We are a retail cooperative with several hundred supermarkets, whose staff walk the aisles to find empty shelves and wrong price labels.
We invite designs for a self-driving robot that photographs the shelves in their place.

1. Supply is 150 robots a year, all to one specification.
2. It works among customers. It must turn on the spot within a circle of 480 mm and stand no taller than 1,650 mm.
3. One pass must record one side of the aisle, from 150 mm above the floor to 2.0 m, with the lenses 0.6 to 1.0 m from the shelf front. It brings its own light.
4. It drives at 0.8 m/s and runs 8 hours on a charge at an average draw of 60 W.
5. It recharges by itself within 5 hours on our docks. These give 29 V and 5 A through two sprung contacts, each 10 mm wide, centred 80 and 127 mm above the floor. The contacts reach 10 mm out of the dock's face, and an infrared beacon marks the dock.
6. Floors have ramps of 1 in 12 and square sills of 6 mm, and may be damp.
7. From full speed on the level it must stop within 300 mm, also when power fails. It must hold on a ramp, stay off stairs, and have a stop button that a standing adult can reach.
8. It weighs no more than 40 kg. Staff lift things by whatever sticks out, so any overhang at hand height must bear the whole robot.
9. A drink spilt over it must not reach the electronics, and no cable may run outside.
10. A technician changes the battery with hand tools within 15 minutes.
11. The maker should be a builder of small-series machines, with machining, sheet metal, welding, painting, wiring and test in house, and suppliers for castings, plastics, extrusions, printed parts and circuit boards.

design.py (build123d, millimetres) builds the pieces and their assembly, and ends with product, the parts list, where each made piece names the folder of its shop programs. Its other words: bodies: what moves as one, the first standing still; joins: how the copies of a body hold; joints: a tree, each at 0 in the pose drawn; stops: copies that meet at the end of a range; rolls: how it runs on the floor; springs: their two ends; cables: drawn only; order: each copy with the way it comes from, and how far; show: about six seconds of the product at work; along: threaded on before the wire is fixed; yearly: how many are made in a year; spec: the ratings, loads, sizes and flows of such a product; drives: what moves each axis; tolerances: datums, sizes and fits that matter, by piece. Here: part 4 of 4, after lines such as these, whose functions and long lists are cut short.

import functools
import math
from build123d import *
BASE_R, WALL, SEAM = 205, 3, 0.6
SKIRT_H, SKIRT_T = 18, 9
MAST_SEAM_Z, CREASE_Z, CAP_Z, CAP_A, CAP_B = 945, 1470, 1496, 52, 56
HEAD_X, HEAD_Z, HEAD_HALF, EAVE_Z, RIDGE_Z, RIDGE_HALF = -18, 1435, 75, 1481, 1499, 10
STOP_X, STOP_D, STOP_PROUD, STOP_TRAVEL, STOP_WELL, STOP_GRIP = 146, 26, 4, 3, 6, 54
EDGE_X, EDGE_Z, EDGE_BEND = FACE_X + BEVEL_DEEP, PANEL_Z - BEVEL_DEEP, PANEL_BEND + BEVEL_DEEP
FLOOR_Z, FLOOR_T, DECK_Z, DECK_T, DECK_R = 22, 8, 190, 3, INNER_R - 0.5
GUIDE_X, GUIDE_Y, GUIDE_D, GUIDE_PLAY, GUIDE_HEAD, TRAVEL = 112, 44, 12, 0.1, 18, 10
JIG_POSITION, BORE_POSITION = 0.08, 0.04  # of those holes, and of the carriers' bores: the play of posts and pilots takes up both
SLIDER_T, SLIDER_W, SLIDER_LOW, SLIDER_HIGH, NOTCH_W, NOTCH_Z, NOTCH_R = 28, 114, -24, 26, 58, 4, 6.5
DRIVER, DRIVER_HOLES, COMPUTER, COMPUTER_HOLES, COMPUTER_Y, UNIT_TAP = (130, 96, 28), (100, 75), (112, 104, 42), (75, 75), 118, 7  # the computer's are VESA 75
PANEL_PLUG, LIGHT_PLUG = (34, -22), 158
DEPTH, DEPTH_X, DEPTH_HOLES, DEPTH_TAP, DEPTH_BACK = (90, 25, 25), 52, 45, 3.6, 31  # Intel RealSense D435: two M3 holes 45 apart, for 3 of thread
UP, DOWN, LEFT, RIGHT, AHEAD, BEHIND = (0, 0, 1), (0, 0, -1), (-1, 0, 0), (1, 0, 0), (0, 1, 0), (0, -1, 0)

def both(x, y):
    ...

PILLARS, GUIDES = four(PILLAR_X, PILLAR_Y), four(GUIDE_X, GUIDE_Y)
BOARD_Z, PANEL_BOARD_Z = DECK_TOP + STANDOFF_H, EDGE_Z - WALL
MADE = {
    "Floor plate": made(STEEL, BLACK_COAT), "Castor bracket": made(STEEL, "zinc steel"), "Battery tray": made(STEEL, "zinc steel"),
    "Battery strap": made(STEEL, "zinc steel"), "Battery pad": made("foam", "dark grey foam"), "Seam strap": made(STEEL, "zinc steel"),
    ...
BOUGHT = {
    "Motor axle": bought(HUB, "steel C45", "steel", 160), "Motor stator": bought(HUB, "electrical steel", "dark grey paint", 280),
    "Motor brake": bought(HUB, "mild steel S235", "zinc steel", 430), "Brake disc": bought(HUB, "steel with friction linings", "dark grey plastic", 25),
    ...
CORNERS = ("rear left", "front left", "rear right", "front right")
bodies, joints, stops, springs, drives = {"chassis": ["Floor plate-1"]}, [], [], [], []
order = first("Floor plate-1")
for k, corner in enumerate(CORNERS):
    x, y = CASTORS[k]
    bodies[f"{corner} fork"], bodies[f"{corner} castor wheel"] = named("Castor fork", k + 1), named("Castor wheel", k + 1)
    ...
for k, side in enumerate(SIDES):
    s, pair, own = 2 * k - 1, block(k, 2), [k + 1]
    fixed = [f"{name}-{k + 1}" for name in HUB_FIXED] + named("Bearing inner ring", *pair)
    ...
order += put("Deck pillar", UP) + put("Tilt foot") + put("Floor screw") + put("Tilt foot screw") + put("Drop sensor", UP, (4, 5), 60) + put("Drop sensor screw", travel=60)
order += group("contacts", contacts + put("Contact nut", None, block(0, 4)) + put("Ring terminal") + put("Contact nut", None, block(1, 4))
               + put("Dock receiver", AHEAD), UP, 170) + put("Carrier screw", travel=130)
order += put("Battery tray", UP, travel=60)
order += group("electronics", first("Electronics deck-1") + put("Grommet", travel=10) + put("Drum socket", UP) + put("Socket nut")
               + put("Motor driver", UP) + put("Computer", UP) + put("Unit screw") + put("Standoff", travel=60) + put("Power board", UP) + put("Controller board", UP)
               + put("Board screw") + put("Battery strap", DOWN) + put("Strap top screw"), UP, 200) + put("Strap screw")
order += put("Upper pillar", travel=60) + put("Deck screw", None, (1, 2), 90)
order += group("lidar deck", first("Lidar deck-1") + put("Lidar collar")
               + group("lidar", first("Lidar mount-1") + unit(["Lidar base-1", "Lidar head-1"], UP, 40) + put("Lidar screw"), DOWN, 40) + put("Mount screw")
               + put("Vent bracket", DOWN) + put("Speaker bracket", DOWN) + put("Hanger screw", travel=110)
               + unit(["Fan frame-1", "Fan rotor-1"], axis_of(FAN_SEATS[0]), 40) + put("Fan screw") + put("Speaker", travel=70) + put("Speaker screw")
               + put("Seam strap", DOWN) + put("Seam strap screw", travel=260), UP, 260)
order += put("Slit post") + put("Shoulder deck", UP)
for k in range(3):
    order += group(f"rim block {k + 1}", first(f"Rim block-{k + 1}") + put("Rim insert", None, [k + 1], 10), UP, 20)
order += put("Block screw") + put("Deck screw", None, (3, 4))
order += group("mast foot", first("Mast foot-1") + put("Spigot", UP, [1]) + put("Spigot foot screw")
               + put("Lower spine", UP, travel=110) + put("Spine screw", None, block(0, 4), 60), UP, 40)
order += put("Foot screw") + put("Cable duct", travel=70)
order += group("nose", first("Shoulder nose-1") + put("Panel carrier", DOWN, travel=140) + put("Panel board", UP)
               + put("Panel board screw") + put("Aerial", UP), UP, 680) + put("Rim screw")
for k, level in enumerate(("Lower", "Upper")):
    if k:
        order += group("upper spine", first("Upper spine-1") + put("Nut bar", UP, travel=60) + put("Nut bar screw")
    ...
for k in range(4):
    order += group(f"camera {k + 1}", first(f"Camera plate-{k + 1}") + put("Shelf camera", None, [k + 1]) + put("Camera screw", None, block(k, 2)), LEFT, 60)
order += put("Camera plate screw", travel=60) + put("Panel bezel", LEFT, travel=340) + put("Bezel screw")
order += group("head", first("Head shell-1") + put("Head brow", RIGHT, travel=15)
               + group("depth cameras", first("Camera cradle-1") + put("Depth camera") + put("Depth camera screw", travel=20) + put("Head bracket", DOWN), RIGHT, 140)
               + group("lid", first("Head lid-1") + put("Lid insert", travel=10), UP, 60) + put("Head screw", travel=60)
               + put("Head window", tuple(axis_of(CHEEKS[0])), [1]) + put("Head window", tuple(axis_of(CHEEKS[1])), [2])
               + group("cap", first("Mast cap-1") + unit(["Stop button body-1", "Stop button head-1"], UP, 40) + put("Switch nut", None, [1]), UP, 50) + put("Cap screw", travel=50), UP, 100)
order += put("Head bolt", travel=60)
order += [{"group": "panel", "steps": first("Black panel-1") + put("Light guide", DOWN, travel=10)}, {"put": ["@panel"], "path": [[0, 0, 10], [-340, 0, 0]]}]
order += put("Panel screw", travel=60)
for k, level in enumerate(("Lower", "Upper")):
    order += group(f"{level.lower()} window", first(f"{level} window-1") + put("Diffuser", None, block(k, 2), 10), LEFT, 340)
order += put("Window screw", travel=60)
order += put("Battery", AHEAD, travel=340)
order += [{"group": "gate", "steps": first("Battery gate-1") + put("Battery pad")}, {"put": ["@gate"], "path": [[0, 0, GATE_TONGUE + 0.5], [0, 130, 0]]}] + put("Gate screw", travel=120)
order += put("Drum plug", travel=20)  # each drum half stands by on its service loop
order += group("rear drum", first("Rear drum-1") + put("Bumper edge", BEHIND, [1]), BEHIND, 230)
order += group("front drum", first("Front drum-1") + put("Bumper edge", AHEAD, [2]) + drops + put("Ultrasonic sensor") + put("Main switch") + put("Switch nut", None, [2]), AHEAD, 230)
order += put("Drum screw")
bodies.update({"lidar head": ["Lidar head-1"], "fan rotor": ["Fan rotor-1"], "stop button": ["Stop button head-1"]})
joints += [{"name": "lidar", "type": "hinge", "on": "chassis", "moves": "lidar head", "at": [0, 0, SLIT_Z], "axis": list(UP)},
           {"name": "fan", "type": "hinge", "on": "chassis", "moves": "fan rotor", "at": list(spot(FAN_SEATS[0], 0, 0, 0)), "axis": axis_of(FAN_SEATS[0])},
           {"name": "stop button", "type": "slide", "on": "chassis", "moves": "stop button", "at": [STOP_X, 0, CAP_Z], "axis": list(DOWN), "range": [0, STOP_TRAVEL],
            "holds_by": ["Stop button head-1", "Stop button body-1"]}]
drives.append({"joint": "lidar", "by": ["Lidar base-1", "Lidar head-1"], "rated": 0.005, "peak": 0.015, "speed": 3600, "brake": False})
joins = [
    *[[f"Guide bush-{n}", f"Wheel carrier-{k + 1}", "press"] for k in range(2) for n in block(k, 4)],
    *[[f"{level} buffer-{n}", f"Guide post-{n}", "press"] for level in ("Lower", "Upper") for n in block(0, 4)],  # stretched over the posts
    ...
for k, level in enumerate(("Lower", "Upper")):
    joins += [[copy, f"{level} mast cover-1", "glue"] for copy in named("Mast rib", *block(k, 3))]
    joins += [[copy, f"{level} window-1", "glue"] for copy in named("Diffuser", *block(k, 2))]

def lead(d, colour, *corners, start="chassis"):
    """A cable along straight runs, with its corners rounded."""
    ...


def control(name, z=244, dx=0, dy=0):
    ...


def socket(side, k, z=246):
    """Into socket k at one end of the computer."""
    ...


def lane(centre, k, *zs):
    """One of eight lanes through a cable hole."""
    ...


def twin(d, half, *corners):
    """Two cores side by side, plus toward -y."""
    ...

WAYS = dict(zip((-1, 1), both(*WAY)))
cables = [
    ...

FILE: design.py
    *twin(1, 0.6, (*PANEL_PLUG, EDGE_Z), (62, PANEL_PLUG[1], EDGE_Z), *lane(WAYS[-1], 4, 350, 252), (80, -62, 252), (-84, -56, 252), *control("panel", 252)),
    *[lead(1.2, "black", (13, s * 76, PANEL_BOARD_Z + 0.7), (60, s * 76, PANEL_BOARD_Z + 0.7), *lane(WAYS[s], 3 * s, 350, 260),
           (80, s * 62, 260), (-70, s * 58, 260), *socket(-1, 6 + s, 260)) for s in (-1, 1)],
]


def guide_holes(centres, z, position=JIG_POSITION):
    """The posts stand parallel only if floor, deck and carrier have the same pitch."""
    return [{"at": [x, y, z], "size": "H7", "position": position} for x, y in centres]


tolerances = {
    "Floor plate": {"general": "ISO 2768-mK", "datums": [[0, 0, FLOOR_T], [*GUIDES[0], FLOOR_T / 2], [*GUIDES[-1], FLOOR_T / 2]], "features": guide_holes(GUIDES, FLOOR_T / 2)},
    "Electronics deck": {"general": "ISO 2768-mK", "datums": [[0, COMPUTER_Y, 0], [*GUIDES[0], DECK_T / 2], [*GUIDES[-1], DECK_T / 2]], "features": guide_holes(GUIDES, DECK_T / 2)},
    "Wheel carrier": {"general": "ISO 2768-mK", "datums": [[SLIDER_T / 2, GUIDE_Y, 0], *[[x, y, 0] for x, y in both(0, GUIDE_Y)]], "features": guide_holes(both(0, GUIDE_Y), 0, BORE_POSITION)},
}

product = {
    "name": "Retail shelf inventory scanning robot",
    "yearly": 150,
    "pieces": {**{name: {"folder": name.lower().replace(" ", "_"), **entry} for name, entry in MADE.items()}, **BOUGHT},
    "bodies": bodies,
    "joins": joins,
    "joints": joints,
    "stops": stops,
    "springs": springs,
    "drives": drives,
    "rolls": {"along": list(AHEAD), "wheels": [["left wheel", "Tyre-1"], ["right wheel", "Tyre-2"], *[[f"{c} castor", f"Castor wheel-{k + 1}"] for k, c in enumerate(CORNERS)]]},
    "tolerances": tolerances,
    "cables": cables,
    "order": order,
    "show": [
        {"move": {"roll": 400, "lidar": 1440, "fan": 2880}, "seconds": 2},
        {"light": True, "move": {"lidar": 2160}, "seconds": 1},
        {"move": {"roll": 700, "lidar": 2880, "left suspension": TRAVEL}, "seconds": 1},
        {"move": {"roll": 1000, "lidar": 3600, "left suspension": 0, "right suspension": TRAVEL}, "seconds": 1},
        {"move": {"roll": 900, "lidar": 4320, "right suspension": 0, **{f"{c} swivel": 180 for c in CORNERS}}, "seconds": 1},
    ],
    "spec": {"size": [2 * (BASE_R + SKIRT_T), 2 * (BASE_R + SKIRT_T), CAP_Z + STOP_PROUD], "grams": 32300, "volts": 25.6, "watts": 60, "run_hours": 8,
             "loads": [{"on": "Head shell-1", "newtons": 310, "way": list(UP), "at": [DEPTH_X, 0, HEAD_Z]}]},  # lifted by its head
}
